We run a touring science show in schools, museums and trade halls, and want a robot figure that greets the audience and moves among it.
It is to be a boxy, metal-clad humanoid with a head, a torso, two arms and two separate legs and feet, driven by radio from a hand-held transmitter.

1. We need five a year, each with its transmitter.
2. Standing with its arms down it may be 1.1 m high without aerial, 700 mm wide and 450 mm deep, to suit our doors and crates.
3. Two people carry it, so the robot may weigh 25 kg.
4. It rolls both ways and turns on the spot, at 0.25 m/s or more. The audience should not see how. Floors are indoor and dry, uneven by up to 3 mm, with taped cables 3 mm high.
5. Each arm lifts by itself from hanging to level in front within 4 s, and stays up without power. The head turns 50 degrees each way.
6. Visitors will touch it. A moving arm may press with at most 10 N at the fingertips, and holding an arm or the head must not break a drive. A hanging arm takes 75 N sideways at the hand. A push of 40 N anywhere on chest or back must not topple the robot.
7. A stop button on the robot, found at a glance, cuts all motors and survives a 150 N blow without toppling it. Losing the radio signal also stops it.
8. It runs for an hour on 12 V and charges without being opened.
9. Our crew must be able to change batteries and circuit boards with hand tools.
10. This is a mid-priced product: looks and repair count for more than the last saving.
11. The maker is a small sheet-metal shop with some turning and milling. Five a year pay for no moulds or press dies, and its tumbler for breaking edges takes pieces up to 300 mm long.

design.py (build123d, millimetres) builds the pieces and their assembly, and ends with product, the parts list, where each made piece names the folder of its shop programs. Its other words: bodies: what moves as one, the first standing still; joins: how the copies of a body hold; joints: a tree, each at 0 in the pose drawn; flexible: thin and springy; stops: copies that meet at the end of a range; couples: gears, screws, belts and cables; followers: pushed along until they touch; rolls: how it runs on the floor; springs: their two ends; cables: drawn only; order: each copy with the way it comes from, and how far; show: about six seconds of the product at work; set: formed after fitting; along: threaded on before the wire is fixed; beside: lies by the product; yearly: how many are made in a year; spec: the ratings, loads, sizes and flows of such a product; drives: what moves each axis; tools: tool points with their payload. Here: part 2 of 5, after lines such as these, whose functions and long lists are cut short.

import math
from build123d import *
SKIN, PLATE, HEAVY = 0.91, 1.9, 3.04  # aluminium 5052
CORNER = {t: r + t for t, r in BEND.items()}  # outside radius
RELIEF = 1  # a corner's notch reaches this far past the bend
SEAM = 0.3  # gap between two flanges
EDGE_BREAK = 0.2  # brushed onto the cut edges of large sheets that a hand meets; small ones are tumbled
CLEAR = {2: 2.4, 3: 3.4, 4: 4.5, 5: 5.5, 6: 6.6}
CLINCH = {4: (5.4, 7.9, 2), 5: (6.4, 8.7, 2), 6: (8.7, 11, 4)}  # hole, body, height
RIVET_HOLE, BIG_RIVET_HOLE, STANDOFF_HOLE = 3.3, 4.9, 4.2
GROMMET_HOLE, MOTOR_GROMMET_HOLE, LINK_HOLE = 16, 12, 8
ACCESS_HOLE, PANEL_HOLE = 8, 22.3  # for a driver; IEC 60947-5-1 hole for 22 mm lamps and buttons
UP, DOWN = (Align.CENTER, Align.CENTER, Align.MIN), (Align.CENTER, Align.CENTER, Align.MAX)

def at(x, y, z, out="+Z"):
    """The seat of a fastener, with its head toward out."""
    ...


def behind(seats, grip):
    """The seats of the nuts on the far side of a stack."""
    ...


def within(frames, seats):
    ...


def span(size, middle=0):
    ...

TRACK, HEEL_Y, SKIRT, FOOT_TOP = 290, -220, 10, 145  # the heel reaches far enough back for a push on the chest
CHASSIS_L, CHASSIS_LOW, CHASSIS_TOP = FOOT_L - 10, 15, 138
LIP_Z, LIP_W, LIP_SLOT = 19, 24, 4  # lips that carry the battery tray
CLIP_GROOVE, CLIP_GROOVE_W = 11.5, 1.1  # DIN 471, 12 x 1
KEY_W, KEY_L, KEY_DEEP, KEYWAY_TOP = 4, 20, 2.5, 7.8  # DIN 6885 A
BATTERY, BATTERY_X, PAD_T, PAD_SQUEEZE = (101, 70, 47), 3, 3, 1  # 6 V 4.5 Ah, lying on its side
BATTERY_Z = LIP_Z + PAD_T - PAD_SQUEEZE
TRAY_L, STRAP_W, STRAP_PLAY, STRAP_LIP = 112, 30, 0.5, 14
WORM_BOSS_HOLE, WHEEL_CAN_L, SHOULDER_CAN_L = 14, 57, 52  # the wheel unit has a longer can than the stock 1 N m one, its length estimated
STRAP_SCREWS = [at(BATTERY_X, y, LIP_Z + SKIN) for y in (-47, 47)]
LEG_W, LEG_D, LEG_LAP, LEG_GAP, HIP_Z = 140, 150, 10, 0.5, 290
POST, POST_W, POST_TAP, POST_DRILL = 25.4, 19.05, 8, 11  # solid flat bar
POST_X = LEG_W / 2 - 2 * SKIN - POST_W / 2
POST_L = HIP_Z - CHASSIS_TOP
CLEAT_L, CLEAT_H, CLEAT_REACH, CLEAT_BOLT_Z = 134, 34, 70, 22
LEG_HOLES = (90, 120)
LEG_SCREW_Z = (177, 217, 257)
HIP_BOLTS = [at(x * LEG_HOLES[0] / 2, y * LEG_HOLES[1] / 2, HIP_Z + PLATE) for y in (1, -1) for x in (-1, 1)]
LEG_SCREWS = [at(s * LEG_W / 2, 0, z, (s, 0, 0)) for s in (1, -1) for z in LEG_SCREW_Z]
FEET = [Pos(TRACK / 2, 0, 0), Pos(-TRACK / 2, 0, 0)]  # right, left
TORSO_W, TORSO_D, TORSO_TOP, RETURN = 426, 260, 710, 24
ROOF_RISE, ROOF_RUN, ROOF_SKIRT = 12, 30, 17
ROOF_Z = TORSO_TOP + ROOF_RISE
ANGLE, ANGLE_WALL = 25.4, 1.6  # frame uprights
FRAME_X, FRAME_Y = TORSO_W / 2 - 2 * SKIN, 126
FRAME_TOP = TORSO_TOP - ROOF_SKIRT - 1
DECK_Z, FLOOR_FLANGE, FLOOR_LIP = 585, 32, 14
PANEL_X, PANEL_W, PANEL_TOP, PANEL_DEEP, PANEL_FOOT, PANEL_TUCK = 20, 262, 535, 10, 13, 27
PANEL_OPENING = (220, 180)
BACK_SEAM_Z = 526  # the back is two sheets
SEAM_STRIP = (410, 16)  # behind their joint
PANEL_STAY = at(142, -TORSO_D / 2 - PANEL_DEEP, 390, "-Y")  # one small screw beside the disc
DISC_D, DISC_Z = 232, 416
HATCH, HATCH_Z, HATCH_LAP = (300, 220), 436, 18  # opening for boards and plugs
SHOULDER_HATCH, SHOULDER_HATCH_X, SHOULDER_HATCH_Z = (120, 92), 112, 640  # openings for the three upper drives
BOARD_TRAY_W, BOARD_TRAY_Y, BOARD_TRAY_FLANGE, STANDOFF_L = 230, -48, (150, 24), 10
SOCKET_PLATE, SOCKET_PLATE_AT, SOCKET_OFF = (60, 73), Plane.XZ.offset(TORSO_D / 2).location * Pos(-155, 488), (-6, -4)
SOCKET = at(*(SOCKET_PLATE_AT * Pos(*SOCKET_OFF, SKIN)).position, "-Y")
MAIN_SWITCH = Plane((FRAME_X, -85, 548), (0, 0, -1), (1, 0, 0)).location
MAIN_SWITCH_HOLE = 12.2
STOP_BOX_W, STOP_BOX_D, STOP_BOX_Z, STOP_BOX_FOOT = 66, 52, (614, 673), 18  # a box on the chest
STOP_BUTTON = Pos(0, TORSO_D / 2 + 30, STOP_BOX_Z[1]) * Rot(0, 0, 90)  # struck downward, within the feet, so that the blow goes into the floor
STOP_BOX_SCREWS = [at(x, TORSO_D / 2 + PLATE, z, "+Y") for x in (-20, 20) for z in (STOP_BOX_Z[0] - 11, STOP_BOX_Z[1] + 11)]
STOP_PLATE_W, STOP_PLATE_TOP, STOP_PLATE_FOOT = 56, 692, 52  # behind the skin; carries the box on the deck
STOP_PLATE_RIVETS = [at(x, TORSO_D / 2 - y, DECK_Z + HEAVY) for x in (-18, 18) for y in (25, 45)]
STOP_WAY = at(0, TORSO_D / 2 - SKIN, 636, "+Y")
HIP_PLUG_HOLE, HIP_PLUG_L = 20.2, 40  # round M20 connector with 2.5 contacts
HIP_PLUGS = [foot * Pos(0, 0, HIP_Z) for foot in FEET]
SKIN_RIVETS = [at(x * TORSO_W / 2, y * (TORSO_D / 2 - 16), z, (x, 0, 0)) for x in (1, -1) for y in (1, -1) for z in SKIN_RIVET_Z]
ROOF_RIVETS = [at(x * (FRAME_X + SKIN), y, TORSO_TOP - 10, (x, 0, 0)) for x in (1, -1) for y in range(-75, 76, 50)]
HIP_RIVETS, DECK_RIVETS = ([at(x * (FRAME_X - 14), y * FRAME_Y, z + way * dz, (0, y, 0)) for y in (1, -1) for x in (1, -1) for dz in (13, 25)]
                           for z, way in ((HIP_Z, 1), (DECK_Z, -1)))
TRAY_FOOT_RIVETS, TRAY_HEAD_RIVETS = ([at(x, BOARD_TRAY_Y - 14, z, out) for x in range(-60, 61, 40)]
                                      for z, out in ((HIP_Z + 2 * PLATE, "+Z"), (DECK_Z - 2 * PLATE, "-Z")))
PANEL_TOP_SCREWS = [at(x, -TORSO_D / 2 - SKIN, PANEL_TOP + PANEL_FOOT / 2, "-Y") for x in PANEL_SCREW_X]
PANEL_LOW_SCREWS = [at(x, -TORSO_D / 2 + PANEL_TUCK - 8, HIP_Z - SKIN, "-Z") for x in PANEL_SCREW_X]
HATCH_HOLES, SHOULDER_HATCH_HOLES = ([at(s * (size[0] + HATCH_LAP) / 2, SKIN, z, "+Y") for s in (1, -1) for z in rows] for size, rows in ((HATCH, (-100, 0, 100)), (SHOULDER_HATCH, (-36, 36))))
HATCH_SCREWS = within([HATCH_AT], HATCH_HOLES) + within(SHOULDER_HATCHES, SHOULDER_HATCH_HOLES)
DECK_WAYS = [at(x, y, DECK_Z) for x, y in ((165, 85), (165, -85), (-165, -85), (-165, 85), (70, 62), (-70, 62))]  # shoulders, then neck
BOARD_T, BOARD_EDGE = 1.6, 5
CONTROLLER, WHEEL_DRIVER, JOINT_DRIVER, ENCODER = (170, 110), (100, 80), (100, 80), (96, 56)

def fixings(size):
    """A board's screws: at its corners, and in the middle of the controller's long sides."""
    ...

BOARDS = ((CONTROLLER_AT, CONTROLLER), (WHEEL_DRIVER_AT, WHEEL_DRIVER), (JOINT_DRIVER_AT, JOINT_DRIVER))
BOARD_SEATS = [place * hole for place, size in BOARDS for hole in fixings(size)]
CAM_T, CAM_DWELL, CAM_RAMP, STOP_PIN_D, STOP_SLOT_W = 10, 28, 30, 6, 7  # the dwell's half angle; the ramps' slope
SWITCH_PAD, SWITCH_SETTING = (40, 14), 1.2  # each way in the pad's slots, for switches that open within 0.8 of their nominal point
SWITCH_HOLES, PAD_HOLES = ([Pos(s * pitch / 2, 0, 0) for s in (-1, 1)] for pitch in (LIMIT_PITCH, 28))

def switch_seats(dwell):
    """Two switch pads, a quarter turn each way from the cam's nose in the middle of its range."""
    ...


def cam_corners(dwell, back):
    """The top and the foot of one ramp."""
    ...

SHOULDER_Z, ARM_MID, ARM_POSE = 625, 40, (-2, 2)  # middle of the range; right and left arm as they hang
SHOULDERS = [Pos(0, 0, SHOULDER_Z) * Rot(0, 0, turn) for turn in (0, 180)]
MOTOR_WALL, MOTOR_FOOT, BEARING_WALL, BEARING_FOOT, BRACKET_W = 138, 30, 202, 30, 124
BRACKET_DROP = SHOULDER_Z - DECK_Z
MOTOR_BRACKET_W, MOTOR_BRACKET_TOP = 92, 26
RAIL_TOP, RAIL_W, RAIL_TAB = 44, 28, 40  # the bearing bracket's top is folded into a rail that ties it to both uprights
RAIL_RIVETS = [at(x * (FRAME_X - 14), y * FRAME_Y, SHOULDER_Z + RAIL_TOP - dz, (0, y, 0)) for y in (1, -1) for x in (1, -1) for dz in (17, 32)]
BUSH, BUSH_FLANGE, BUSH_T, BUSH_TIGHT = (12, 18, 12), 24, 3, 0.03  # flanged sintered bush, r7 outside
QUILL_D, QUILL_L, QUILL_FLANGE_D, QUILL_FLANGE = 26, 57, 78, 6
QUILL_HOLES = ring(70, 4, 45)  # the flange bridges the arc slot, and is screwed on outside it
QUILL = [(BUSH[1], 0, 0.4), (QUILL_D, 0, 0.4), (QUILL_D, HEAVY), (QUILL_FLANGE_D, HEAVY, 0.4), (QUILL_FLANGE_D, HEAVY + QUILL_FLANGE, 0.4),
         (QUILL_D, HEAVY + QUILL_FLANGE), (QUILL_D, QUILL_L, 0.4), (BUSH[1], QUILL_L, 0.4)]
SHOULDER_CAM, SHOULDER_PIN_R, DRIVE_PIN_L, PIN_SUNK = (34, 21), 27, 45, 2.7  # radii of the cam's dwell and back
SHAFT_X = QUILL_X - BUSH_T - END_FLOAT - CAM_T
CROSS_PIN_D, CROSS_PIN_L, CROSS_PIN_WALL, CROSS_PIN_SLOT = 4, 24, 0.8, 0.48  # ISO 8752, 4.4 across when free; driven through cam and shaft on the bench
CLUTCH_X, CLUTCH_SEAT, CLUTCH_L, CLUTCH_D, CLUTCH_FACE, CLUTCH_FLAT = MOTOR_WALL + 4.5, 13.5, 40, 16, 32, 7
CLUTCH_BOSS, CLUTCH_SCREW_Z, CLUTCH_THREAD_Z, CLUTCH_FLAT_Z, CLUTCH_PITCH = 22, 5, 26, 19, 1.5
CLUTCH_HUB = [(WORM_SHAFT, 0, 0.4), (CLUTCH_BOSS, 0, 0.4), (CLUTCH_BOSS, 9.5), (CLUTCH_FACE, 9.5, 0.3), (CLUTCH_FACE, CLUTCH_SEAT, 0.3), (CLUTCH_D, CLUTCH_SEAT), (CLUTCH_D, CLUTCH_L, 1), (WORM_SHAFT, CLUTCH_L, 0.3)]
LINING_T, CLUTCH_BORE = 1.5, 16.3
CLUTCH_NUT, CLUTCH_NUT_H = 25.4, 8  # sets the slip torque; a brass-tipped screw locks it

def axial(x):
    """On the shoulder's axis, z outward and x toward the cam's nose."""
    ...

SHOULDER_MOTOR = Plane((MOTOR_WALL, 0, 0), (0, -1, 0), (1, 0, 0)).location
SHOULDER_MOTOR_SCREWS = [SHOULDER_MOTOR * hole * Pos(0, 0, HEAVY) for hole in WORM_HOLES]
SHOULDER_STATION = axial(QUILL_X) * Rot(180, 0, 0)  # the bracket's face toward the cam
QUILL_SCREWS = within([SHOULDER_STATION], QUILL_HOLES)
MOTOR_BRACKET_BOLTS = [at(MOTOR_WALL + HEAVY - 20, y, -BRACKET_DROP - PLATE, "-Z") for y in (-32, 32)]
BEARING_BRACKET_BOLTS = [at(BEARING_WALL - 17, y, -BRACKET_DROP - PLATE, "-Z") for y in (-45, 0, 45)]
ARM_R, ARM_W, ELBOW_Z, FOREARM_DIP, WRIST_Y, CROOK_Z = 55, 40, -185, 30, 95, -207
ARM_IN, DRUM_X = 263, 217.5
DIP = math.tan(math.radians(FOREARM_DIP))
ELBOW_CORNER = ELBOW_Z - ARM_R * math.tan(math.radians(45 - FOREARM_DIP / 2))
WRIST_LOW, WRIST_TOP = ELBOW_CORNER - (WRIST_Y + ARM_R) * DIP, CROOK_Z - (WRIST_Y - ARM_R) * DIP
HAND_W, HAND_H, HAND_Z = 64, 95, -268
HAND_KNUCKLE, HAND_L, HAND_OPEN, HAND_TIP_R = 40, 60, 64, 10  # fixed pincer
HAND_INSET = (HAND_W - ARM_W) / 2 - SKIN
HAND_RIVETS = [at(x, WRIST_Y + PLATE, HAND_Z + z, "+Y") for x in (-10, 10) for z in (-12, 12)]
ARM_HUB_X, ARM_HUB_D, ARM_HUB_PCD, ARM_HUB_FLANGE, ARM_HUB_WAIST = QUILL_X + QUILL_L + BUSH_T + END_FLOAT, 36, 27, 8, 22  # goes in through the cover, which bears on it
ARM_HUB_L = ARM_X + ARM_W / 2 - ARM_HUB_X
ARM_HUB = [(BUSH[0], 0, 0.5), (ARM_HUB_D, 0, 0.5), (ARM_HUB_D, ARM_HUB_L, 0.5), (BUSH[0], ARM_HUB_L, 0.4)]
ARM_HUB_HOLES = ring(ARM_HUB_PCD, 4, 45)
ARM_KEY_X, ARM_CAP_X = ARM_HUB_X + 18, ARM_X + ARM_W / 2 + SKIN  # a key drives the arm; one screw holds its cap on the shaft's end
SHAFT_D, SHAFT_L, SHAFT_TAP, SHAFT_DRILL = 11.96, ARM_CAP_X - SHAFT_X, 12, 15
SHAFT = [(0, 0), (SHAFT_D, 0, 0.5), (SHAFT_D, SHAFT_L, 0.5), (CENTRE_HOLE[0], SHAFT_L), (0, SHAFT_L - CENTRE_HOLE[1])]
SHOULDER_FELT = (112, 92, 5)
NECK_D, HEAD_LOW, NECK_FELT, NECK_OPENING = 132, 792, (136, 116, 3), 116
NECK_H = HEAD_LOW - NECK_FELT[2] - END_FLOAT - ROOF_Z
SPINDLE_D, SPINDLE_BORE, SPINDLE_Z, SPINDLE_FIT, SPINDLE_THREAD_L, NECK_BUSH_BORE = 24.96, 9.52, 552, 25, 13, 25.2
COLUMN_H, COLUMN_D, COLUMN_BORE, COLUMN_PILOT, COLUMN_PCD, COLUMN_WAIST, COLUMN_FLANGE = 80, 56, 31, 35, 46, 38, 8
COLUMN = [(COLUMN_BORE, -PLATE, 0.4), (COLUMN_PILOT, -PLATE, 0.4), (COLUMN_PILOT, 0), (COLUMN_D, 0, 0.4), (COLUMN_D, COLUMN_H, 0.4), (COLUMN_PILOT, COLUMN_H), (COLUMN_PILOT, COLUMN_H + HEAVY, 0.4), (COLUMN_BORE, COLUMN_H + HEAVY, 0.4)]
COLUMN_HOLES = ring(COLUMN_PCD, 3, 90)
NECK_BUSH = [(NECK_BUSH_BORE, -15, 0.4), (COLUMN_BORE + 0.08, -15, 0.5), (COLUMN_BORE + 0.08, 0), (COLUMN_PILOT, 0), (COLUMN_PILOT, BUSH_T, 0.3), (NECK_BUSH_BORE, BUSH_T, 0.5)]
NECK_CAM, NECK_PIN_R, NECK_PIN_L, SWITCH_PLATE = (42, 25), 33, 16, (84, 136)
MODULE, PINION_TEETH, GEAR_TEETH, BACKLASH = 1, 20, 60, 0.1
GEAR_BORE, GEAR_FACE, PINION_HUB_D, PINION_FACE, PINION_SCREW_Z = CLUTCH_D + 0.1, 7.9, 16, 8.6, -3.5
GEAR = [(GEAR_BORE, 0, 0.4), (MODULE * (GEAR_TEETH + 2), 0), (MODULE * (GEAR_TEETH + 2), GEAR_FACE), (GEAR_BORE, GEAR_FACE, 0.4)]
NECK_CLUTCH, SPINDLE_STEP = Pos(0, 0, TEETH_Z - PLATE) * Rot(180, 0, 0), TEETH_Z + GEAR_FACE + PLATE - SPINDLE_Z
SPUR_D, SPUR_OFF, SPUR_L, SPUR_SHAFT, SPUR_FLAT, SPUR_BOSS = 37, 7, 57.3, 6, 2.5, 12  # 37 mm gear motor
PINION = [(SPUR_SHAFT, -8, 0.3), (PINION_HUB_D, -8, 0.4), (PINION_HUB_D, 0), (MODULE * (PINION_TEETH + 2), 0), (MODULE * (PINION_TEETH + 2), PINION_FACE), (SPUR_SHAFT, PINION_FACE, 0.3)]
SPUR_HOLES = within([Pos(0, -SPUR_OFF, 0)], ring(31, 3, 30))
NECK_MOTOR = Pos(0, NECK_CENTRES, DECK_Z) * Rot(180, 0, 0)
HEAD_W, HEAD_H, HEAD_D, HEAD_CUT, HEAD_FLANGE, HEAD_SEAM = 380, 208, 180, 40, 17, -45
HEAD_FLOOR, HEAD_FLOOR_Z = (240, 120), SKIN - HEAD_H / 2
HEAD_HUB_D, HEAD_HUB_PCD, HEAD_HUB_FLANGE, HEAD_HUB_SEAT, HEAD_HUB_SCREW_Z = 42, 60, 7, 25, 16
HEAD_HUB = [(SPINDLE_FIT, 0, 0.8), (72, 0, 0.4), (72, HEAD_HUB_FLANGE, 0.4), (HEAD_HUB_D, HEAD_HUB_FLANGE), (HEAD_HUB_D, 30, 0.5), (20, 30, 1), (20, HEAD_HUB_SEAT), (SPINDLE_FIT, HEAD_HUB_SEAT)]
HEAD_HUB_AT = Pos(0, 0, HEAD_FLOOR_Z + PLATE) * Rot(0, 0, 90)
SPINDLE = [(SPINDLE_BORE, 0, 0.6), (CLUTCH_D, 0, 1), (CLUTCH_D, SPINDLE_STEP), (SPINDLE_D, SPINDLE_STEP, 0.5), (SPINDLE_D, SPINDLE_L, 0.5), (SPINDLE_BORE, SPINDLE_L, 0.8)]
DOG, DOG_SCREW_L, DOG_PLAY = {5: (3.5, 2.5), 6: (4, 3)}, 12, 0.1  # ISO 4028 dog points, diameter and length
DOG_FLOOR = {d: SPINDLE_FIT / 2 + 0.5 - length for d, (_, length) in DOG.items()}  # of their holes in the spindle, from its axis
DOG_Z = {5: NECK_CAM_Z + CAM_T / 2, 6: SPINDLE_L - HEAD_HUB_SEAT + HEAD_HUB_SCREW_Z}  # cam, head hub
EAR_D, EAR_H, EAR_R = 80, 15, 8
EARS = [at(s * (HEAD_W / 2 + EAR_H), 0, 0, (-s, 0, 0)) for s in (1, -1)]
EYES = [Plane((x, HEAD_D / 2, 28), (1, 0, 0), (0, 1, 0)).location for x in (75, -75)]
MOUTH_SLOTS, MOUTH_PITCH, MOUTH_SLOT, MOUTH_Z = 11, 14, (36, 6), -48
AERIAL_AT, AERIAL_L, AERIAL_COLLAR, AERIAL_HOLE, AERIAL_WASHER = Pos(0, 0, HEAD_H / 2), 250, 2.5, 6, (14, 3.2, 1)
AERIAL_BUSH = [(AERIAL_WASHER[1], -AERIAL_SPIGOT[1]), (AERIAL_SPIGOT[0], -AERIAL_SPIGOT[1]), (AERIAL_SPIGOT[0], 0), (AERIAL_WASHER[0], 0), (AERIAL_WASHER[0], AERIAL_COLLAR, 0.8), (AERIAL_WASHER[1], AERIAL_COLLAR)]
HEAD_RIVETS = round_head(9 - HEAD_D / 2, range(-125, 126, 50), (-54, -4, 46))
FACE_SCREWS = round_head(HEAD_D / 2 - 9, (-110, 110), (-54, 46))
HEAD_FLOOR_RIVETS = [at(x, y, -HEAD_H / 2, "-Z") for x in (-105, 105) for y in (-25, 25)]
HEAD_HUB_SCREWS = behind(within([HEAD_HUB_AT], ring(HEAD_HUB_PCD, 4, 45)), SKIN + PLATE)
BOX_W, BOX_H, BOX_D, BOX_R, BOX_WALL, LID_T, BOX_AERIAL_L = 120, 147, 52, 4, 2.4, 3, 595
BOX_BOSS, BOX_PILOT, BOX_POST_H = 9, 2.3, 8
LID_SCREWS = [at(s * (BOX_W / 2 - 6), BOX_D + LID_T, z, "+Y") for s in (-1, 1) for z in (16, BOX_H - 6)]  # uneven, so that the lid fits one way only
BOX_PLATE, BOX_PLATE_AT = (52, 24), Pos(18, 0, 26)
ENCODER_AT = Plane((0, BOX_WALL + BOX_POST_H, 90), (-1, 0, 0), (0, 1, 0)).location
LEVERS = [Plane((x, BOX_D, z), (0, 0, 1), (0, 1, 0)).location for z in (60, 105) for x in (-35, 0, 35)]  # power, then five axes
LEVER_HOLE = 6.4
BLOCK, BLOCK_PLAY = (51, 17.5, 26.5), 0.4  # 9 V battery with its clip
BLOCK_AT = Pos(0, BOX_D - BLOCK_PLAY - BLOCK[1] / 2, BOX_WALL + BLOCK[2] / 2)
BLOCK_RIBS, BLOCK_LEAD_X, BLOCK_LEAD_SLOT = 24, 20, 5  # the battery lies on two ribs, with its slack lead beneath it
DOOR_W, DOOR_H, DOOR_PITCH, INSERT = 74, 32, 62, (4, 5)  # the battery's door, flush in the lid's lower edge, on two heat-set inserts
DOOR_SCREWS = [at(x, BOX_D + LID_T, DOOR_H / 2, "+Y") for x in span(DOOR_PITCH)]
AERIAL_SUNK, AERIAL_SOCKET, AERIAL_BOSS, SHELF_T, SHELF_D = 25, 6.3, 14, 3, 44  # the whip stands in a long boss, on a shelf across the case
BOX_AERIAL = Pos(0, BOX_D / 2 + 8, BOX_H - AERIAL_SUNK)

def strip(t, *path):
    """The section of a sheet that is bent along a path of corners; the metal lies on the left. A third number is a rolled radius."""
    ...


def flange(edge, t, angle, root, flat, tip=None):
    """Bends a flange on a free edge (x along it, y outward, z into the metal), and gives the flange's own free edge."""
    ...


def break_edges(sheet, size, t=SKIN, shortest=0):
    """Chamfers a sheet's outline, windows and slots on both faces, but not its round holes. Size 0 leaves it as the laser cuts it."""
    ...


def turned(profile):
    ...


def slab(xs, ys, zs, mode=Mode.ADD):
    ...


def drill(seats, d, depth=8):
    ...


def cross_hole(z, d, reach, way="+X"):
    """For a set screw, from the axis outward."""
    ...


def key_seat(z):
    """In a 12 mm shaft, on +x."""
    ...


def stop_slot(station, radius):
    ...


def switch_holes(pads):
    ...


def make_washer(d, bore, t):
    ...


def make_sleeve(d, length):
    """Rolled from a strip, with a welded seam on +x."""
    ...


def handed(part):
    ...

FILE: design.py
def make_battery_strap():
    x, y = (size / 2 + STRAP_PLAY + SKIN for size in BATTERY[:2])
    top = BATTERY_Z + BATTERY[2] + SKIN
    with BuildPart() as strap:
        extrude(Plane.YZ.offset(BATTERY_X) * strip(SKIN, (TRAY_L / 2, LIP_Z + SKIN), (y, LIP_Z + SKIN), (y, top), (-y, top), (-y, LIP_Z + SKIN), (-TRAY_L / 2, LIP_Z + SKIN)), STRAP_W / 2, both=True)
        extrude(Plane.XZ * strip(SKIN, (BATTERY_X + x, top - STRAP_LIP), (BATTERY_X + x, top), (BATTERY_X - x, top), (BATTERY_X - x, top - STRAP_LIP)), STRAP_W / 2, both=True)
        drill(STRAP_SCREWS, CLEAR[4])
    return strap.part


def make_battery_pad():
    with BuildPart() as pad:
        with BuildSketch():
            RectangleRounded(BATTERY[0] - 10, BATTERY[1] - 10, 5)
        extrude(amount=PAD_T)
    return pad.part


# ================================================================ legs
def make_leg_post():
    with BuildPart() as post:
        with BuildSketch():
            Rectangle(POST_W, POST)
        extrude(amount=POST_L)
        drill([at(0, 0, z, "+Y") for z in (CLEAT_BOLT_Z, POST_L - CLEAT_BOLT_Z)], CLEAR[6], POST)
        for d, depth in ((4, POST_TAP), (3.3, POST_DRILL)):  # tapped M4
            drill([at(POST_W / 2, 0, z - CHASSIS_TOP, "+X") for z in LEG_SCREW_Z], d, depth)
    return post.part


def make_cleat(hole):
    with BuildPart() as cleat:
        extrude(Plane.YZ * strip(HEAVY, (POST / 2, CLEAT_H), (POST / 2, 0), (CLEAT_REACH, 0)), CLEAT_L / 2, both=True)
        drill([at(x, POST / 2, CLEAT_BOLT_Z, "+Y") for x in (-POST_X, POST_X)], CLEAR[6])
        drill([at(x, LEG_HOLES[1] / 2, 0) for x in span(LEG_HOLES[0])], hole)
    return cleat.part


def make_foot_cleat():
    return make_cleat(CLEAR[6])


def make_hip_cleat():
    return make_cleat(CLINCH[6][0])


def make_leg_shell(edge_break=EDGE_BREAK):
    """Two make a leg: each laps over the other on one side."""
    left, right = -LEG_W / 2, LEG_W / 2 - SKIN
    with BuildPart() as shell:
        extrude(Plane.XY.offset(FOOT_TOP + LEG_GAP) * strip(SKIN, (left, LEG_LAP), (left, -LEG_D / 2), (right, -LEG_D / 2), (right, LEG_LAP)), HIP_Z - FOOT_TOP - 2 * LEG_GAP)
        drill(LEG_SCREWS, CLEAR[4])
        break_edges(shell, edge_break)
    return shell.part


# ================================================================ torso
def floor_pan(z, way):
    """A floor between the uprights, with its flanges up (1) or down (-1)."""
    x, y, edge = FRAME_X - ANGLE_WALL, FRAME_Y - ANGLE_WALL, CORNER[PLATE] + RELIEF
    for plane, half, deep, other in ((Plane.YZ, y, FLOOR_FLANGE, x), (Plane.XZ, x, FLOOR_LIP, y)):
        extrude(plane * strip(PLATE, (-way * half, z + way * deep), (-way * half, z), (way * half, z), (way * half, z + way * deep)), other - edge, both=True)


def make_hip_plate(edge_break=EDGE_BREAK):
    with BuildPart() as plate:
        floor_pan(HIP_Z, 1)
        drill(HIP_RIVETS + TRAY_FOOT_RIVETS, RIVET_HOLE, 6)
        drill(within(FEET, HIP_BOLTS), CLEAR[6])
        drill(PANEL_LOW_SCREWS, CLINCH[4][0])
        drill(HIP_PLUGS, HIP_PLUG_HOLE)
        break_edges(plate, edge_break, PLATE)
    return plate.part


def make_shoulder_deck():
    with BuildPart() as deck:
        floor_pan(DECK_Z, -1)
        drill(DECK_RIVETS + TRAY_HEAD_RIVETS + STOP_PLATE_RIVETS, RIVET_HOLE, 6)
        drill(within(SHOULDERS, MOTOR_BRACKET_BOLTS + BEARING_BRACKET_BOLTS), CLEAR[5])
        drill([Pos(0, 0, DECK_Z)], COLUMN_PILOT + 0.2)
        drill(within([Pos(0, 0, DECK_Z)], COLUMN_HOLES), CLEAR[4])
        drill([NECK_MOTOR], SPUR_BOSS + 0.3)
        drill(within([NECK_MOTOR], SPUR_HOLES), CLEAR[3])
        drill(DECK_WAYS, GROMMET_HOLE)
    return deck.part


def make_upright():
    """Front right and back left."""
    with BuildPart() as upright:
        with BuildSketch(Plane.XY.offset(HIP_Z)):
            with Locations((FRAME_X, FRAME_Y)):
                Rectangle(ANGLE, ANGLE_WALL, align=Align.MAX)
                Rectangle(ANGLE_WALL, ANGLE, align=Align.MAX)
        extrude(amount=FRAME_TOP - HIP_Z)
        drill(SKIN_RIVETS + HIP_RIVETS + DECK_RIVETS, RIVET_HOLE, 5)
        drill(RAIL_RIVETS, BIG_RIVET_HOLE, 5)
    return upright.part


def make_other_upright():
    return handed(make_upright())


def make_board_tray():
    low, top, wall = HIP_Z + PLATE, DECK_Z - PLATE, BOARD_TRAY_Y + PLATE
    with BuildPart() as tray:
        extrude(Plane.YZ * strip(PLATE, (wall - BOARD_TRAY_FLANGE[1], low), (wall, low), (wall, top), (wall - BOARD_TRAY_FLANGE[1], top)), BOARD_TRAY_FLANGE[0] / 2, both=True)
        slab(span(BOARD_TRAY_W), (BOARD_TRAY_Y, wall), (low + FLOOR_LIP, top - FLOOR_LIP))
        for place, size in BOARDS:  # air behind each board
            with BuildSketch(Plane(place)):
                RectangleRounded(size[0] - 30, size[1] - 30, 8)
            extrude(amount=-2 * STANDOFF_L, mode=Mode.SUBTRACT)
        drill(behind(BOARD_SEATS, STANDOFF_L), STANDOFF_HOLE, 4)
        drill(TRAY_FOOT_RIVETS + TRAY_HEAD_RIVETS, RIVET_HOLE)
    return tray.part


def torso_wall(way, z=HIP_Z):
    x, y = way * TORSO_W / 2, way * TORSO_D / 2
    return Plane.XY.offset(z) * strip(SKIN, (x, y - way * RETURN), (x, y), (-x, y), (-x, y - way * RETURN))


def make_back_skin(edge_break=EDGE_BREAK):
    with BuildPart() as skin:
        extrude(torso_wall(-1), BACK_SEAM_Z - SEAM / 2 - HIP_Z)
        with BuildSketch(Plane.XZ.offset(TORSO_D / 2)):
            with Locations((PANEL_X, DISC_Z)):
                RectangleRounded(*PANEL_OPENING, 10)
        extrude(amount=-2 * SKIN, mode=Mode.SUBTRACT)
        drill(SKIN_RIVETS, RIVET_HOLE)
        drill(behind([PANEL_STAY], PANEL_DEEP), STANDOFF_HOLE)
        drill([SOCKET], PANEL_HOLE)
        break_edges(skin, edge_break)
    return skin.part


def make_upper_back_skin(edge_break=EDGE_BREAK):
    low = BACK_SEAM_Z + SEAM / 2
    with BuildPart() as skin:
        extrude(torso_wall(-1, low), TORSO_TOP - low)
        drill(SKIN_RIVETS, RIVET_HOLE)
        drill(PANEL_TOP_SCREWS, CLINCH[4][0])
        break_edges(skin, edge_break)
    return skin.part


def make_seam_strip():
    with BuildPart() as backing:
        with BuildSketch(Plane.XZ):
            RectangleRounded(*SEAM_STRIP, 2)
        extrude(amount=-SKIN)
    return backing.part


def make_front_skin(edge_break=EDGE_BREAK):
    with BuildPart() as skin:
        extrude(torso_wall(1), TORSO_TOP - HIP_Z)
        with BuildSketch(Plane.XZ.offset(-TORSO_D / 2)):
            with Locations((0, HATCH_Z)):
                RectangleRounded(*HATCH, 10)
            with Locations(*[(x, SHOULDER_HATCH_Z) for x in span(2 * SHOULDER_HATCH_X)]):
                RectangleRounded(*SHOULDER_HATCH, 10)
        extrude(amount=2 * SKIN, mode=Mode.SUBTRACT)
        drill(SKIN_RIVETS, RIVET_HOLE)
        drill(HATCH_SCREWS, CLINCH[4][0])
        drill(STOP_BOX_SCREWS, CLEAR[4])
        drill([STOP_WAY], GROMMET_HOLE)
        break_edges(skin, edge_break)
    return skin.part


def make_socket_plate():
    with BuildPart() as plate:
        with BuildSketch():
            RectangleRounded(*SOCKET_PLATE, 2)
            with Locations(SOCKET_OFF):
                Circle(PANEL_HOLE / 2, mode=Mode.SUBTRACT)
        extrude(amount=SKIN)
    return plate.part


def make_stop_plate():
    wall = TORSO_D / 2 - SKIN
    with BuildPart() as plate:
        extrude(Plane.YZ * strip(HEAVY, (wall - STOP_PLATE_FOOT, DECK_Z), (wall, DECK_Z), (wall, STOP_PLATE_TOP)), STOP_PLATE_W / 2, both=True)
        drill(STOP_PLATE_RIVETS, RIVET_HOLE)
        drill(STOP_BOX_SCREWS, CLINCH[4][0])
        drill([STOP_WAY], MOTOR_GROMMET_HOLE)
    return plate.part


def make_stop_box():
    wall, (low, top), edge = TORSO_D / 2, STOP_BOX_Z, CORNER[PLATE] + RELIEF
    face, (left, right) = wall + STOP_BOX_D, span(STOP_BOX_W)
    with BuildPart() as box:
        extrude(Plane.YZ * strip(PLATE, (wall + PLATE, low - STOP_BOX_FOOT), (wall + PLATE, low), (face, low), (face, top), (wall + PLATE, top), (wall + PLATE, top + STOP_BOX_FOOT)), right - edge, both=True)
        extrude(Plane.XY.offset(low + edge) * strip(PLATE, (right, wall + SEAM), (right, face), (left, face), (left, wall + SEAM)), top - low - 2 * edge)
        drill(STOP_BOX_SCREWS, CLEAR[4], 3)
        drill([STOP_BUTTON], PANEL_HOLE, 3)
    return box.part


def make_left_side_skin(edge_break=EDGE_BREAK):
    with BuildPart() as skin:
        slab((FRAME_X, FRAME_X + SKIN), span(2 * FRAME_Y + 2), (HIP_Z, TORSO_TOP))
        drill(SKIN_RIVETS + ROOF_RIVETS, RIVET_HOLE)
        drill([at(FRAME_X, 0, SHOULDER_Z, "+X")], QUILL_D + 4)
        break_edges(skin, edge_break)
    return skin.part


def make_right_side_skin(edge_break=EDGE_BREAK):
    with BuildPart() as skin:
        add(make_left_side_skin(edge_break))
        drill([MAIN_SWITCH], MAIN_SWITCH_HOLE)
    return skin.part


def make_roof(edge_break=EDGE_BREAK):
    slope = math.degrees(math.atan2(ROOF_RISE, ROOF_RUN))
    upper, lower = (CORNER[SKIN] * math.tan(math.radians(a / 2)) for a in (slope, 90 - slope))
    outer = (FRAME_X, TORSO_D / 2 - SKIN)
    x, y = (size - ROOF_RUN - upper for size in outer)
    with BuildPart() as roof:
        with BuildSketch(Plane.XY.offset(ROOF_Z)):
            Rectangle(2 * x, 2 * y)
            with GridLocations(2 * x, 2 * y, 2, 2):
                Rectangle(2 * RELIEF, 2 * RELIEF, mode=Mode.SUBTRACT)
            Circle(NECK_OPENING / 2, mode=Mode.SUBTRACT)
        extrude(amount=-SKIN)
        for turn, reach, half, skirt in ((0, y, x, outer[0]), (180, y, x, outer[0]), (90, x, y, outer[1]), (270, x, y, outer[1])):
            edge = Pos(0, 0, ROOF_Z) * Rot(0, 0, turn) * Pos(0, reach, 0) * Rot(0, 180, 0)
            wide = 2 * (skirt - CORNER[SKIN] - SEAM)
            edge = flange(edge, SKIN, slope, 2 * (half - RELIEF), math.hypot(ROOF_RUN, ROOF_RISE) - upper - lower, wide)
            flange(edge, SKIN, 90 - slope, wide, ROOF_SKIRT - lower)
        drill(ROOF_RIVETS, RIVET_HOLE, 4)
        break_edges(roof, edge_break, shortest=5)  # the brush doesn't reach into the corners' notches
    return roof.part


def make_raised_panel(edge_break=EDGE_BREAK):
    wall, face, low, edge = -TORSO_D / 2, -TORSO_D / 2 - PANEL_DEEP, HIP_Z - SKIN, CORNER[SKIN] + RELIEF
    left, right = span(PANEL_W, PANEL_X)
    with BuildPart() as panel:
        extrude(Plane.YZ.offset(PANEL_X) * strip(SKIN, (wall - SKIN, PANEL_TOP + PANEL_FOOT), (wall - SKIN, PANEL_TOP), (face, PANEL_TOP), (face, low), (wall + PANEL_TUCK, low)), PANEL_W / 2 - edge, both=True)
        extrude(Plane.XY.offset(low + edge) * strip(SKIN, (left, wall - SEAM), (left, face), (right, face), (right, wall - SEAM)), PANEL_TOP - low - 2 * edge)
        drill(PANEL_TOP_SCREWS + PANEL_LOW_SCREWS, CLEAR[4], 3)
        drill([PANEL_STAY], CLEAR[3], 3)
        break_edges(panel, edge_break)
    return panel.part


def make_disc(edge_break=EDGE_BREAK):
    with BuildPart() as disc:
        with BuildSketch():
            Circle(DISC_D / 2)
        extrude(amount=SKIN)
        if edge_break:
            chamfer(disc.edges().filter_by(GeomType.CIRCLE), edge_break)
    return disc.part


def make_hatch(edge_break=EDGE_BREAK):
    with BuildPart() as hatch:
        with BuildSketch(Plane.XZ):
            RectangleRounded(*[side + 2 * HATCH_LAP for side in HATCH], 12)
            with GridLocations(90, 150, 3, 2):  # air in below, out above
                with GridLocations(0, 12, 1, 3):
                    SlotOverall(70, 4, mode=Mode.SUBTRACT)
        extrude(amount=-SKIN)
        drill(HATCH_HOLES, CLEAR[4])
        break_edges(hatch, edge_break)
    return hatch.part


def make_shoulder_hatch(edge_break=EDGE_BREAK):
    with BuildPart() as hatch:
        with BuildSketch(Plane.XZ):
            RectangleRounded(*[side + 2 * HATCH_LAP for side in SHOULDER_HATCH], 12)
        extrude(amount=-SKIN)
        drill(SHOULDER_HATCH_HOLES, CLEAR[4])
        break_edges(hatch, edge_break)
    return hatch.part


def make_board(size):
    with BuildPart() as board:
        with BuildSketch():
            Rectangle(*size)
        extrude(amount=BOARD_T)
        drill(fixings(size), 3.2)
    return board.part


def make_controller_board():
    return make_board(CONTROLLER)


def make_wheel_driver_board():
    return make_board(WHEEL_DRIVER)


def make_joint_driver_board():
    return make_board(JOINT_DRIVER)


# ================================================================ shoulders
def make_motor_bracket():
    face = MOTOR_WALL + HEAVY
    with BuildPart() as bracket:
        extrude(Plane.XZ * strip(HEAVY, (face - MOTOR_FOOT, -BRACKET_DROP), (face, -BRACKET_DROP), (face, MOTOR_BRACKET_TOP)), MOTOR_BRACKET_W / 2, both=True)
        drill(SHOULDER_MOTOR_SCREWS, CLEAR[4])
        drill([SHOULDER_MOTOR], WORM_BOSS_HOLE)
        drill(MOTOR_BRACKET_BOLTS, CLINCH[5][0])
    return bracket.part


def make_bearing_bracket():
    """A channel: its foot is bolted to the deck, and its top runs on to a tab on each upright."""
    inner, neck, end = BEARING_WALL - RAIL_W, BEARING_WALL - CORNER[HEAVY] - RELIEF, FRAME_Y - ANGLE_WALL
    tab, root = (FRAME_X - ANGLE, FRAME_X - ANGLE_WALL - 0.5), end - 20
    half = [(neck, BRACKET_W / 2 + 10), (tab[1], root), (tab[0], root), (inner, BRACKET_W / 2 + 20)]
    with BuildPart() as bracket:
        extrude(Plane.XZ * strip(HEAVY, (BEARING_WALL - BEARING_FOOT, -BRACKET_DROP), (BEARING_WALL, -BRACKET_DROP), (BEARING_WALL, RAIL_TOP), (inner, RAIL_TOP)), BRACKET_W / 2, both=True)
        with BuildSketch(Plane.XY.offset(RAIL_TOP)):
            Polygon(*half, *[(x, -y) for x, y in reversed(half)], align=None)
        extrude(amount=-HEAVY)
        for s in (1, -1):
            extrude(Plane.YZ.offset(sum(tab) / 2) * strip(HEAVY, *[(s * end, RAIL_TOP - RAIL_TAB), (s * end, RAIL_TOP), (s * root, RAIL_TOP)][::s]), (tab[1] - tab[0]) / 2, both=True)
        drill(within([SHOULDERS[0].inverse()], RAIL_RIVETS), BIG_RIVET_HOLE)
        extrude(stop_slot(SHOULDER_STATION, SHOULDER_PIN_R), -HEAVY, mode=Mode.SUBTRACT)
        drill([SHOULDER_STATION], QUILL_D + 0.2)
        drill(QUILL_SCREWS, CLEAR[4])
        switch_holes(within([SHOULDER_STATION], switch_seats(SHOULDER_CAM[0])))
        drill(BEARING_BRACKET_BOLTS, CLINCH[5][0])
    return bracket.part


def make_shoulder_housing():
    with BuildPart() as housing:
        revolve(turned(QUILL), Axis.Z)
        with Locations(*QUILL_HOLES):
            Hole(4 / 2)  # tapped M4
    return housing.part

def make_shoulder_shaft():
    with BuildPart() as shaft:
        revolve(turned(SHAFT), Axis.Z)
        drill([at(0, 0, CAM_T / 2, "+Y")], CROSS_PIN_D)  # for the cam
        key_seat(ARM_KEY_X - SHAFT_X)
        for d, depth in ((5, SHAFT_TAP), (4.2, SHAFT_DRILL)):  # tapped M5
            drill([Pos(0, 0, SHAFT_L)], d, depth)
    return shaft.part


def cam_outline(dwell, back):
    crest, foot = cam_corners(dwell, back)
    with BuildSketch() as outline:
        with BuildLine():
            CenterArc((0, 0), dwell, -CAM_DWELL, 2 * CAM_DWELL)
            CenterArc((0, 0), back, 90, 180)
            for s in (1, -1):
                Polyline((crest.X, s * crest.Y), (foot.X, s * back), (0, s * back))
        make_face()
    return outline.sketch


def cam_blank(radii, bore, pin_r):
    extrude(cam_outline(*radii), CAM_T)
    drill([Pos()], bore, CAM_T)
    drill([Pos(pin_r, 0, 0)], STOP_PIN_D - 0.02, CAM_T)


def make_shoulder_cam():
    with BuildPart() as cam:
        cam_blank(SHOULDER_CAM, BUSH[0], SHOULDER_PIN_R)
        drill([at(0, 0, CAM_T / 2, "+Y")], CROSS_PIN_D, SHOULDER_CAM[1])
    return cam.part


def make_switch_pad():
    with BuildPart() as pad:
        with BuildSketch():
            RectangleRounded(*SWITCH_PAD, 2)
            with Locations(*PAD_HOLES):
                SlotCenterToCenter(2 * SWITCH_SETTING, CLEAR[3], rotation=90, mode=Mode.SUBTRACT)
        extrude(amount=HEAVY)
        drill(SWITCH_HOLES, 2)  # tapped M2
    return pad.part


def make_clutch_hub():
    with BuildPart() as hub:
        revolve(turned(CLUTCH_HUB), Axis.Z)
        slab((CLUTCH_FLAT, CLUTCH_D), span(CLUTCH_D), (CLUTCH_FLAT_Z, CLUTCH_L), Mode.SUBTRACT)  # keeps the washer from turning the nut
        cross_hole(CLUTCH_SCREW_Z, 4, CLUTCH_BOSS)  # tapped M4
    return hub.part


def make_clutch_lining():
    return make_washer(CLUTCH_FACE, CLUTCH_BORE, LINING_T)


def make_clutch_plate():
    with BuildPart() as plate:
        with BuildSketch():
            Circle(CLUTCH_FACE / 2 + 1)
            SlotCenterPoint((SHOULDER_PIN_R / 2, 0), (SHOULDER_PIN_R + 1, 0), 18)
            Circle(CLUTCH_BORE / 2, mode=Mode.SUBTRACT)
            with Locations((SHOULDER_PIN_R, 0)):
                SlotOverall(9, STOP_PIN_D + 0.3, mode=Mode.SUBTRACT)
        extrude(amount=HEAVY)
    return plate.part


def make_clutch_washer():
    with BuildPart() as washer:
        with BuildSketch():
            Circle(CLUTCH_BORE / 2)
            with Locations((CLUTCH_FLAT + 0.15, 0)):
                Rectangle(CLUTCH_D, CLUTCH_D, align=(Align.MIN, Align.CENTER), mode=Mode.SUBTRACT)
        bore = extrude(amount=PLATE, mode=Mode.PRIVATE)
        Cylinder(CLUTCH_FACE / 2, PLATE, align=UP)
        add(bore, mode=Mode.SUBTRACT)
    return washer.part


def make_clutch_nut():
    with BuildPart() as nut:
        extrude(hexagon(CLUTCH_NUT), CLUTCH_NUT_H)
        Hole(CLUTCH_D / 2)  # tapped M16 x 1.5
        cross_hole(CLUTCH_NUT_H / 2, 4, CLUTCH_NUT, "+Y")  # tapped M4
    return nut.part


def make_shoulder_felt():
    return make_washer(*SHOULDER_FELT)


# ================================================================ arms
def arm_outline():
    with BuildSketch(Plane.YZ) as outline:
        with BuildLine():
            shoulder = CenterArc((0, 0), ARM_R, 0, 180)
            elbow = CenterArc((0, ELBOW_Z), ARM_R, 180, 90 - FOREARM_DIP)
            Line(shoulder @ 1, elbow @ 0)
            Polyline(elbow @ 1, (WRIST_Y, WRIST_LOW), (WRIST_Y, WRIST_TOP), (ARM_R, CROOK_Z), shoulder @ 0)
        make_face()
    return outline.sketch


def make_arm_plate(edge_break=EDGE_BREAK):
    with BuildPart() as plate:
        extrude(arm_outline(), SKIN / 2, both=True)
        drill([axial(0)], BUSH[0] + 0.5)
        drill(within([Rot(-ARM_MID, 0, 0) * axial(0)], ARM_HUB_HOLES), CLEAR[4])
        break_edges(plate, edge_break)
    return plate.part


def make_arm_cover(edge_break=EDGE_BREAK):
    with BuildPart() as cover:
        extrude(arm_outline(), SKIN / 2, both=True)
        drill([axial(0)], ARM_HUB_D + 0.3)
        break_edges(cover, edge_break)
    return cover.part


def make_arm_rim(edge_break=EDGE_BREAK):
    end = WRIST_Y - 0.5
    with BuildPart() as rim:
        extrude(Plane.YZ * strip(SKIN, (ARM_R, CROOK_Z), (ARM_R, ARM_R, ARM_R), (-ARM_R, ARM_R, ARM_R), (-ARM_R, ELBOW_CORNER, ARM_R), (end, ELBOW_CORNER - (end + ARM_R) * DIP)), ARM_W / 2, both=True)
        break_edges(rim, edge_break)
    return rim.part


def make_wrist():
    with BuildPart() as wrist:
        extrude(Plane.YZ * strip(PLATE, (WRIST_Y, WRIST_LOW + 2.2), (WRIST_Y, WRIST_TOP), (ARM_R, CROOK_Z)), ARM_W / 2, both=True)
        drill(HAND_RIVETS, RIVET_HOLE)
    return wrist.part


def make_shoulder_drum():
    return make_sleeve(2 * ARM_R, ARM_IN - DRUM_X)


def make_hand():
    finger = [(HAND_L, HAND_OPEN / 2), (HAND_KNUCKLE, HAND_H / 2), (0, HAND_H / 2)]
    with BuildPart() as hand:
        extrude(Plane.YZ.offset(-HAND_INSET) * strip(PLATE, *finger, *[(y, -z) for y, z in reversed(finger)]), HAND_W / 2, both=True)
        fillet([edge for edge in hand.edges() if edge.center().Y > HAND_L - PLATE and edge.length < 2 * PLATE], HAND_TIP_R)
        drill(within([Pos(0, -WRIST_Y, -HAND_Z)], HAND_RIVETS), RIVET_HOLE)
    return hand.part


def make_arm_hub():
    with BuildPart() as hub:
        revolve(turned(ARM_HUB), Axis.Z)
        with BuildSketch(Plane.XZ):
            with Locations((ARM_HUB_WAIST / 2, ARM_HUB_L / 2)):
                Rectangle(ARM_HUB_D, ARM_HUB_L - 2 * ARM_HUB_FLANGE, align=(Align.MIN, Align.CENTER))
        revolve(axis=Axis.Z, mode=Mode.SUBTRACT)
        slab((0, KEYWAY_TOP), span(KEY_W), (0, ARM_HUB_L), Mode.SUBTRACT)
        drill(within([Pos(0, 0, ARM_HUB_L)], ARM_HUB_HOLES), 4, ARM_HUB_FLANGE)  # tapped M4
    return hub.part


def make_arm_cap():
    with BuildPart() as cap:
        with BuildSketch():
            Circle(ARM_HUB_D / 2)
        extrude(amount=PLATE)
        drill([Pos()], CLEAR[5])
        drill(ARM_HUB_HOLES, CLEAR[4])
    return cap.part


# ================================================================ neck
def make_neck_sleeve():
    return make_sleeve(NECK_D, NECK_H)


def make_neck_felt():
    return make_washer(*NECK_FELT)


def make_neck_housing():
    with BuildPart() as housing:
        revolve(turned(COLUMN), Axis.Z)
        with BuildSketch(Plane.XZ):
            with Locations((COLUMN_WAIST / 2, COLUMN_H / 2)):
                Rectangle(COLUMN_D, COLUMN_H - 2 * COLUMN_FLANGE, align=(Align.MIN, Align.CENTER))
        revolve(axis=Axis.Z, mode=Mode.SUBTRACT)
        with Locations(*COLUMN_HOLES):
            Hole(4 / 2)  # tapped M4 in both flanges
    return housing.part


def make_neck_bush():
    with BuildPart() as bush:
        revolve(turned(NECK_BUSH), Axis.Z)
    return bush.part


def make_switch_plate():
    with BuildPart() as plate:
        with BuildSketch():
            RectangleRounded(*SWITCH_PLATE, 20)
            Circle(COLUMN_PILOT / 2 + 0.1, mode=Mode.SUBTRACT)
        extrude(amount=-HEAVY)
        extrude(stop_slot(Pos(), NECK_PIN_R), -HEAVY, mode=Mode.SUBTRACT)
        drill(within([Rot(0, 0, 90)], COLUMN_HOLES), CLEAR[4])
        switch_holes(switch_seats(NECK_CAM[0]))
    return plate.part


def make_thrust_washer():
    return make_washer(COLUMN_PILOT + 1, SPINDLE_D + 0.4, SKIN)


def make_neck_cam():
    with BuildPart() as cam:
        cam_blank(NECK_CAM, SPINDLE_FIT, NECK_PIN_R)
        cross_hole(CAM_T / 2, 5, NECK_CAM[1], "-X")  # tapped M5
    return cam.part


def make_spindle():
    with BuildPart() as spindle:
        revolve(turned(SPINDLE), Axis.Z)
        slab((CLUTCH_FLAT, CLUTCH_D), span(CLUTCH_D), (0, SPINDLE_STEP), Mode.SUBTRACT)  # for the clutch's washers
        for d, (dog, length) in DOG.items():
            with Locations(at(0, DOG_FLOOR[d], DOG_Z[d], "+Y")):
                Cylinder((dog + DOG_PLAY) / 2, length, align=UP, mode=Mode.SUBTRACT)
    return spindle.part


def tooth_gaps(teeth):
    """Involute gaps at 20 degrees, with a tooth on +x."""
    pitch = MODULE * teeth / 2
    base, root, tip = pitch * math.cos(math.radians(20)), pitch - 1.25 * MODULE, pitch + 1.2 * MODULE
    involute = lambda r: math.sqrt(max(r / base, 1) ** 2 - 1) - math.acos(min(base / r, 1))
    half = lambda r: (math.pi * MODULE / 2 + BACKLASH) / (2 * pitch) + involute(r) - involute(pitch)
    start = max(base, root)
    with BuildSketch(mode=Mode.PRIVATE) as gap:
        with BuildLine():
            flanks = [[(r * math.cos(half(r)), s * r * math.sin(half(r))) for r in (root, start, (start + tip) / 2, tip)] for s in (1, -1)]
            for foot, *flank in flanks:
                ThreePointArc(*flank)
                if start > root:
                    Line(foot, flank[0])
            for k in (0, -1):
                Line(flanks[0][k], flanks[1][k])
        make_face()
    with BuildSketch() as gaps:
        with PolarLocations(0, teeth, 180 / teeth):
            add(gap.sketch)
    return gaps.sketch


def make_neck_gear():
    with BuildPart() as gear:
        revolve(turned(GEAR), Axis.Z)
        extrude(tooth_gaps(GEAR_TEETH), GEAR_FACE, mode=Mode.SUBTRACT)
    return gear.part


def make_neck_pinion():
    with BuildPart() as pinion:
        revolve(turned(PINION), Axis.Z)
        extrude(tooth_gaps(PINION_TEETH), PINION_FACE, mode=Mode.SUBTRACT)
        cross_hole(PINION_SCREW_Z, 3, PINION_HUB_D)  # tapped M3
    return pinion.part


# ================================================================ head
def octagon(inset=0):
    """The head's corners, from the right side over the top."""
    x, z, cut = HEAD_W / 2 - inset, HEAD_H / 2 - inset, HEAD_CUT - inset * (2 - math.sqrt(2))
    upper = [(x, z - cut), (x - cut, z), (cut - x, z), (-x, z - cut)]
    return upper + [(-u, -v) for u, v in upper]


def head_pan(way):
    """An eight-sided pan that fits into the rim, at the front (1) or the back (-1)."""
    plane = Plane((0, way * HEAD_D / 2, 0), (way, 0, 0), (0, -way, 0))
    points = [Vector(p) for p in octagon(SKIN + CORNER[SKIN])]
    with BuildSketch(plane) as face:
        Polygon(*points, align=None)
        with Locations(*points):
            Circle(RELIEF, mode=Mode.SUBTRACT)
    extrude(face.sketch, SKIN)
    for a, b in zip(points, points[1:] + points[:1]):
        edge = plane.location * Plane((a + b) / 2, a - b, (0, 0, 1)).location
        flange(edge, SKIN, 90, (b - a).length - 2 * RELIEF, HEAD_FLANGE - CORNER[SKIN])


def make_head_back(edge_break=EDGE_BREAK):
    with BuildPart() as back:
        head_pan(-1)
        drill(HEAD_RIVETS, RIVET_HOLE)
        break_edges(back, edge_break)
    return back.part


def make_face_panel(edge_break=EDGE_BREAK):
    with BuildPart() as face:
        head_pan(1)
        with BuildSketch(Plane.XZ.offset(-HEAD_D / 2)):
            with Locations((0, MOUTH_Z)):
                with GridLocations(MOUTH_PITCH, 0, MOUTH_SLOTS, 1):
                    SlotOverall(*MOUTH_SLOT, rotation=90)
        extrude(amount=SKIN, mode=Mode.SUBTRACT)
        drill(EYES, PANEL_HOLE)
        drill(FACE_SCREWS, CLINCH[4][0])
        break_edges(face, edge_break)
    return face.part


def make_upper_head_rim(edge_break=EDGE_BREAK):
    z = HEAD_SEAM + SEAM / 2
    with BuildPart() as rim:
        extrude(Plane.XZ * strip(SKIN, (HEAD_W / 2, z), *octagon()[:4], (-HEAD_W / 2, z)), HEAD_D / 2, both=True)
        drill(HEAD_RIVETS, RIVET_HOLE)
        drill(FACE_SCREWS + behind(EARS, -EAR_H), CLEAR[4])
        drill([AERIAL_AT], AERIAL_HOLE)
        break_edges(rim, edge_break)
    return rim.part


def make_lower_head_rim(edge_break=EDGE_BREAK):
    z = HEAD_SEAM - SEAM / 2
    with BuildPart() as rim:
        extrude(Plane.XZ * strip(SKIN, (-HEAD_W / 2, z), *octagon()[4:], (HEAD_W / 2, z)), HEAD_D / 2, both=True)
        drill(HEAD_RIVETS + HEAD_FLOOR_RIVETS, RIVET_HOLE)
        drill(FACE_SCREWS + HEAD_HUB_SCREWS, CLEAR[4])
        drill([HEAD_HUB_AT], SPINDLE_D + 1.6)
        break_edges(rim, edge_break)
    return rim.part


def make_head_floor():
    y, top = HEAD_FLOOR[1] / 2, HEAD_FLOOR_Z + FLOOR_LIP
    with BuildPart() as floor:
        extrude(Plane.YZ * strip(PLATE, (-y, top), (-y, HEAD_FLOOR_Z), (y, HEAD_FLOOR_Z), (y, top)), HEAD_FLOOR[0] / 2, both=True)
        drill(HEAD_FLOOR_RIVETS, RIVET_HOLE)
        drill(HEAD_HUB_SCREWS, CLEAR[4])
        drill([HEAD_HUB_AT], SPINDLE_D + 1.6)
    return floor.part


def make_head_hub():
    with BuildPart() as hub:
        revolve(turned(HEAD_HUB), Axis.Z)
        with PolarLocations(HEAD_HUB_PCD / 2, 4, 45):
            Hole(4 / 2)  # tapped M4
        cross_hole(HEAD_HUB_SCREW_Z, 6, HEAD_HUB_D)  # tapped M6
    return hub.part


def make_ear():
    with BuildPart() as ear:
        revolve(Plane.XZ * strip(SKIN, (CLEAR[4] / 2, -SKIN), (EAR_D / 2, -SKIN, EAR_R), (EAR_D / 2, EAR_H - SEAM)), Axis.Z)
    return ear.part


def make_aerial_bush():
    with BuildPart() as bush:
        revolve(turned(AERIAL_BUSH), Axis.Z)
    return bush.part


def make_aerial_washer():
    return make_washer(*AERIAL_WASHER)


# ================================================================ transmitter
def box_outline(y, inset=0):
    with BuildSketch(Plane((0, y, BOX_H / 2), (-1, 0, 0), (0, 1, 0))) as outline:
        RectangleRounded(BOX_W - 2 * inset, BOX_H - 2 * inset, BOX_R - inset)
    return outline.sketch


def make_transmitter_case():
    x, z, (_, mast, shelf) = BLOCK[0] + 2 * BLOCK_PLAY, BOX_WALL + BLOCK[2] + BLOCK_PLAY, BOX_AERIAL.position
    with BuildPart() as case:
        extrude(box_outline(0), BOX_D)
        chamfer(case.edges().group_by(Axis.Y)[0], 0.8)
        extrude(box_outline(BOX_WALL, BOX_WALL), BOX_D, mode=Mode.SUBTRACT)
        with Locations(*behind(LID_SCREWS + DOOR_SCREWS, LID_T)):
            Cylinder(BOX_BOSS / 2, BOX_D - 1, align=UP)
        with Locations(*within([ENCODER_AT], fixings(ENCODER))):
            Cylinder(3.5, BOX_POST_H, align=DOWN)
            Cylinder(BOX_PILOT / 2, BOX_POST_H + 1, align=DOWN, mode=Mode.SUBTRACT)
        slab(span(x + 2 * BOX_WALL), (1, BOX_D), (1, z + BOX_WALL))  # the battery's pocket
        slab(span(x), (BOX_WALL, BOX_D), (BOX_WALL, z), Mode.SUBTRACT)
        for rib in span(BLOCK_RIBS):
            slab(span(BOX_WALL, rib), (1, BLOCK_AT.position.Y - BLOCK[1] / 2), (1, z + 1))
        slab(span(BLOCK_LEAD_SLOT, BLOCK_LEAD_X), (BOX_POST_H, BOX_D), (z, z + BOX_WALL), Mode.SUBTRACT)
        slab(span(BOX_W - BOX_WALL), (1, SHELF_D), (shelf - SHELF_T, shelf))  # the aerial's shelf and boss
        slab(span(AERIAL_BOSS), (1, mast + AERIAL_BOSS / 2), (shelf, BOX_H - 1))
        with Locations((0, mast, BOX_H)):
            CounterBoreHole(CLEAR[3] / 2, AERIAL_SOCKET / 2, AERIAL_SUNK, AERIAL_SUNK + SHELF_T)
        chamfer(case.faces().sort_by(Axis.Z)[-1].inner_wires()[0].edges(), 0.5)
        with BuildSketch(Plane.XY.offset(shelf)):  # under the top wall the socket has a pointed roof, which prints without support
            with Locations((0, mast)):
                Rectangle(AERIAL_SOCKET / 2, AERIAL_SOCKET / 2, rotation=45, align=Align.MIN)
        extrude(amount=AERIAL_SUNK - BOX_WALL, mode=Mode.SUBTRACT)
        drill(LID_SCREWS, BOX_PILOT, 15)
        drill(behind(DOOR_SCREWS, LID_T), INSERT[0], INSERT[1] + 2)
    return case.part


def cover_blank():
    """Lid and door together."""
    blank = extrude(box_outline(BOX_D), LID_T)
    chamfer(blank.edges().group_by(Axis.Y)[-1], 0.8)


def make_transmitter_lid():
    with BuildPart() as lid:
        cover_blank()
        slab(span(DOOR_W + 2 * SEAM), (BOX_D, BOX_D + LID_T), (0, DOOR_H + SEAM), Mode.SUBTRACT)
        drill(LID_SCREWS, CLEAR[3])
        drill(LEVERS, LEVER_HOLE)
    return lid.part


def make_battery_door():
    with BuildPart() as door:
        cover_blank()
        slab(span(DOOR_W), (BOX_D, BOX_D + LID_T), (0, DOOR_H), Mode.INTERSECT)
        drill(DOOR_SCREWS, CLEAR[3])
    return door.part


def make_transmitter_plate():
    with BuildPart() as plate:
        with BuildSketch(Plane.XZ):
            RectangleRounded(*BOX_PLATE, 2)
        extrude(amount=SKIN)
    return plate.part


def make_encoder_board():
    return make_board(ENCODER)


# ================================================================ bought parts, to catalogue or usual trade sizes; only their outsides
PITCH = {2: 0.4, 3: 0.5, 4: 0.7, 5: 0.8, 6: 1}
KEY_SIZE = {2: 1.5, 3: 2, 4: 2.5, 5: 3, 6: 4}


def hexagon(across, z=0):
    with BuildSketch(Plane.XY.offset(z)) as sketch:
        RegularPolygon(across / 2, 6, major_radius=False)
    return sketch.sketch


def make_button_screw(d, length):
    """ISO 7380."""
    head, high = {3: 5.7, 4: 7.6, 5: 9.5, 6: 10.5}[d], 0.55 * d
    with BuildPart() as screw:
        revolve(turned([(0, -length), (d, -length, 0.12 * d), (d, 0), (head, 0), (head, 0.15 * high), (0.82 * head, 0.62 * high), (0.5 * head, high), (0, high)]), Axis.Z)
        extrude(hexagon(KEY_SIZE[d], high), -0.6 * high, mode=Mode.SUBTRACT)
    return screw.part


def make_cap_screw(d, length):
    """ISO 4762."""
    with BuildPart() as screw:
        revolve(turned([(0, -length), (d, -length, 0.12 * d), (d, 0), ({2: 3.8, 6: 10}[d], 0), ({2: 3.8, 6: 10}[d], d, 0.1 * d), (0, d)]), Axis.Z)
        extrude(hexagon({2: 1.5, 6: 5}[d], d), -0.55 * d, mode=Mode.SUBTRACT)
    return screw.part


def make_set_screw(d, length):
    """ISO 4026."""
    with BuildPart() as screw:
        revolve(turned([(0, -length), (d, -length, 0.12 * d), (d, 0), (0, 0)]), Axis.Z)
        extrude(hexagon(d / 2), -0.45 * d, mode=Mode.SUBTRACT)
    return screw.part


def make_dog_screw(d):
    """ISO 4028, standing on its dog."""
    dog, length = DOG[d]
    with BuildPart() as screw:
        revolve(turned([(0, 0), (dog, 0), (dog, length), (d, length, 0.4), (d, DOG_SCREW_L), (0, DOG_SCREW_L)]), Axis.Z)
        extrude(hexagon(d / 2, DOG_SCREW_L), -0.55 * d, mode=Mode.SUBTRACT)
    return screw.part


def make_cross_pin():
    """ISO 8752, as fitted, about its middle."""
    with BuildPart() as pin:
        Cylinder(CROSS_PIN_D / 2, CROSS_PIN_L)
        chamfer(pin.edges().filter_by(GeomType.CIRCLE), 0.4)
        Hole(CROSS_PIN_D / 2 - CROSS_PIN_WALL)
        slab((0, CROSS_PIN_D), span(CROSS_PIN_SLOT), span(CROSS_PIN_L), Mode.SUBTRACT)
    return pin.part


def make_tapping_screw(length):
    with BuildPart() as screw:
        revolve(turned([(0, -length), (0.6, -length), (2.9, 2.3 - length), (2.9, 0), (5.5, 0), (5.5, 2.3, 1), (0, 2.3)]), Axis.Z)
        with Locations(Pos(0, 0, 2.3), Pos(0, 0, 2.3) * Rot(0, 0, 90)):
            Box(3, 0.7, 2.6, mode=Mode.SUBTRACT)
    return screw.part


def make_nut(d, across, high, collar=0):
    with BuildPart() as nut:
        extrude(hexagon(across), high)
        if collar:  # holds the nylon ring
            Cylinder(0.45 * across, high + collar, align=UP)
        Hole(d / 2)
    return nut.part


def make_clinch_nut(d, shank=0.9):
    hole, body, high = CLINCH[d]
    with BuildPart() as nut:
        revolve(turned([(d, -shank), (hole, -shank), (hole, 0), (body, 0), (body, high), (d, high)]), Axis.Z)
    return nut.part


def make_insert():
    """Heat-set, M3."""
    with BuildPart() as insert:
        Cylinder(INSERT[0] / 2, INSERT[1], align=DOWN)
        Hole(3 / 2)
    return insert.part


def make_pin(d, length):
    with BuildPart() as pin:
        revolve(turned([(0, 0), (d, 0, 0.4), (d, length, 0.4), (0, length)]), Axis.Z)
    return pin.part


def make_blind_rivet(d, grip):
    """ISO 15977, as set."""
    with BuildPart() as rivet:
        revolve(turned([(0, -grip - d), (1.1 * d, -grip - d), (1.45 * d, -grip - 0.4 * d), (1.45 * d, -grip), (d, -grip), (d, 0), (2.1 * d, 0), (2.1 * d, 0.14 * d), (1.3 * d, 0.34 * d), (0.6 * d, 0.4 * d), (0.6 * d, 0.1 * d), (0, 0.1 * d)]), Axis.Z)
    return rivet.part


def make_grommet(hole, panel):
    """A nylon snap bushing."""
    with BuildPart() as grommet:
        revolve(turned([(hole - 2, 1.5, 0.4), (hole + 2.4, 1.5, 0.4), (hole + 2.4, 0), (hole - 0.1, 0), (hole - 0.1, -panel - 0.1), (hole + 0.7, -panel - 0.1), (hole - 0.6, -panel - 4), (hole - 2, -panel - 4)]), Axis.Z)
    return grommet.part


def make_pillar(d, length, across, depth):
    with BuildPart() as pillar:
        Cylinder(0.59 * across, length, align=UP)
        chamfer(pillar.edges().filter_by(GeomType.CIRCLE), 0.08 * across)
        with BuildSketch():
            RegularPolygon(across / 2, 6, major_radius=False, rotation=30)
        extrude(amount=length, mode=Mode.INTERSECT)
        drill([Pos(), Pos(0, 0, length)], d, depth)
    return pillar.part


def make_circlip():
    with BuildPart() as clip:
        with BuildSketch():
            with Locations((-0.4, 0)):
                Circle(CLIP_GROOVE / 2 + 1.7)
            with Locations((CLIP_GROOVE / 2 + 1, 0)):
                RectangleRounded(4.4, 7, 1.2)
                Rectangle(6, 1, mode=Mode.SUBTRACT)
            with Locations(*[(CLIP_GROOVE / 2 + 1.6, y) for y in (-2, 2)]):
                Circle(0.85, mode=Mode.SUBTRACT)
            Circle(CLIP_GROOVE / 2, mode=Mode.SUBTRACT)
        extrude(amount=1)
    return clip.part


def make_key():
    with BuildPart() as key:
        with BuildSketch(Plane.YZ.offset(6 - KEY_DEEP)):
            SlotOverall(KEY_L, KEY_W, rotation=90)
        extrude(amount=KEY_W)
    return key.part
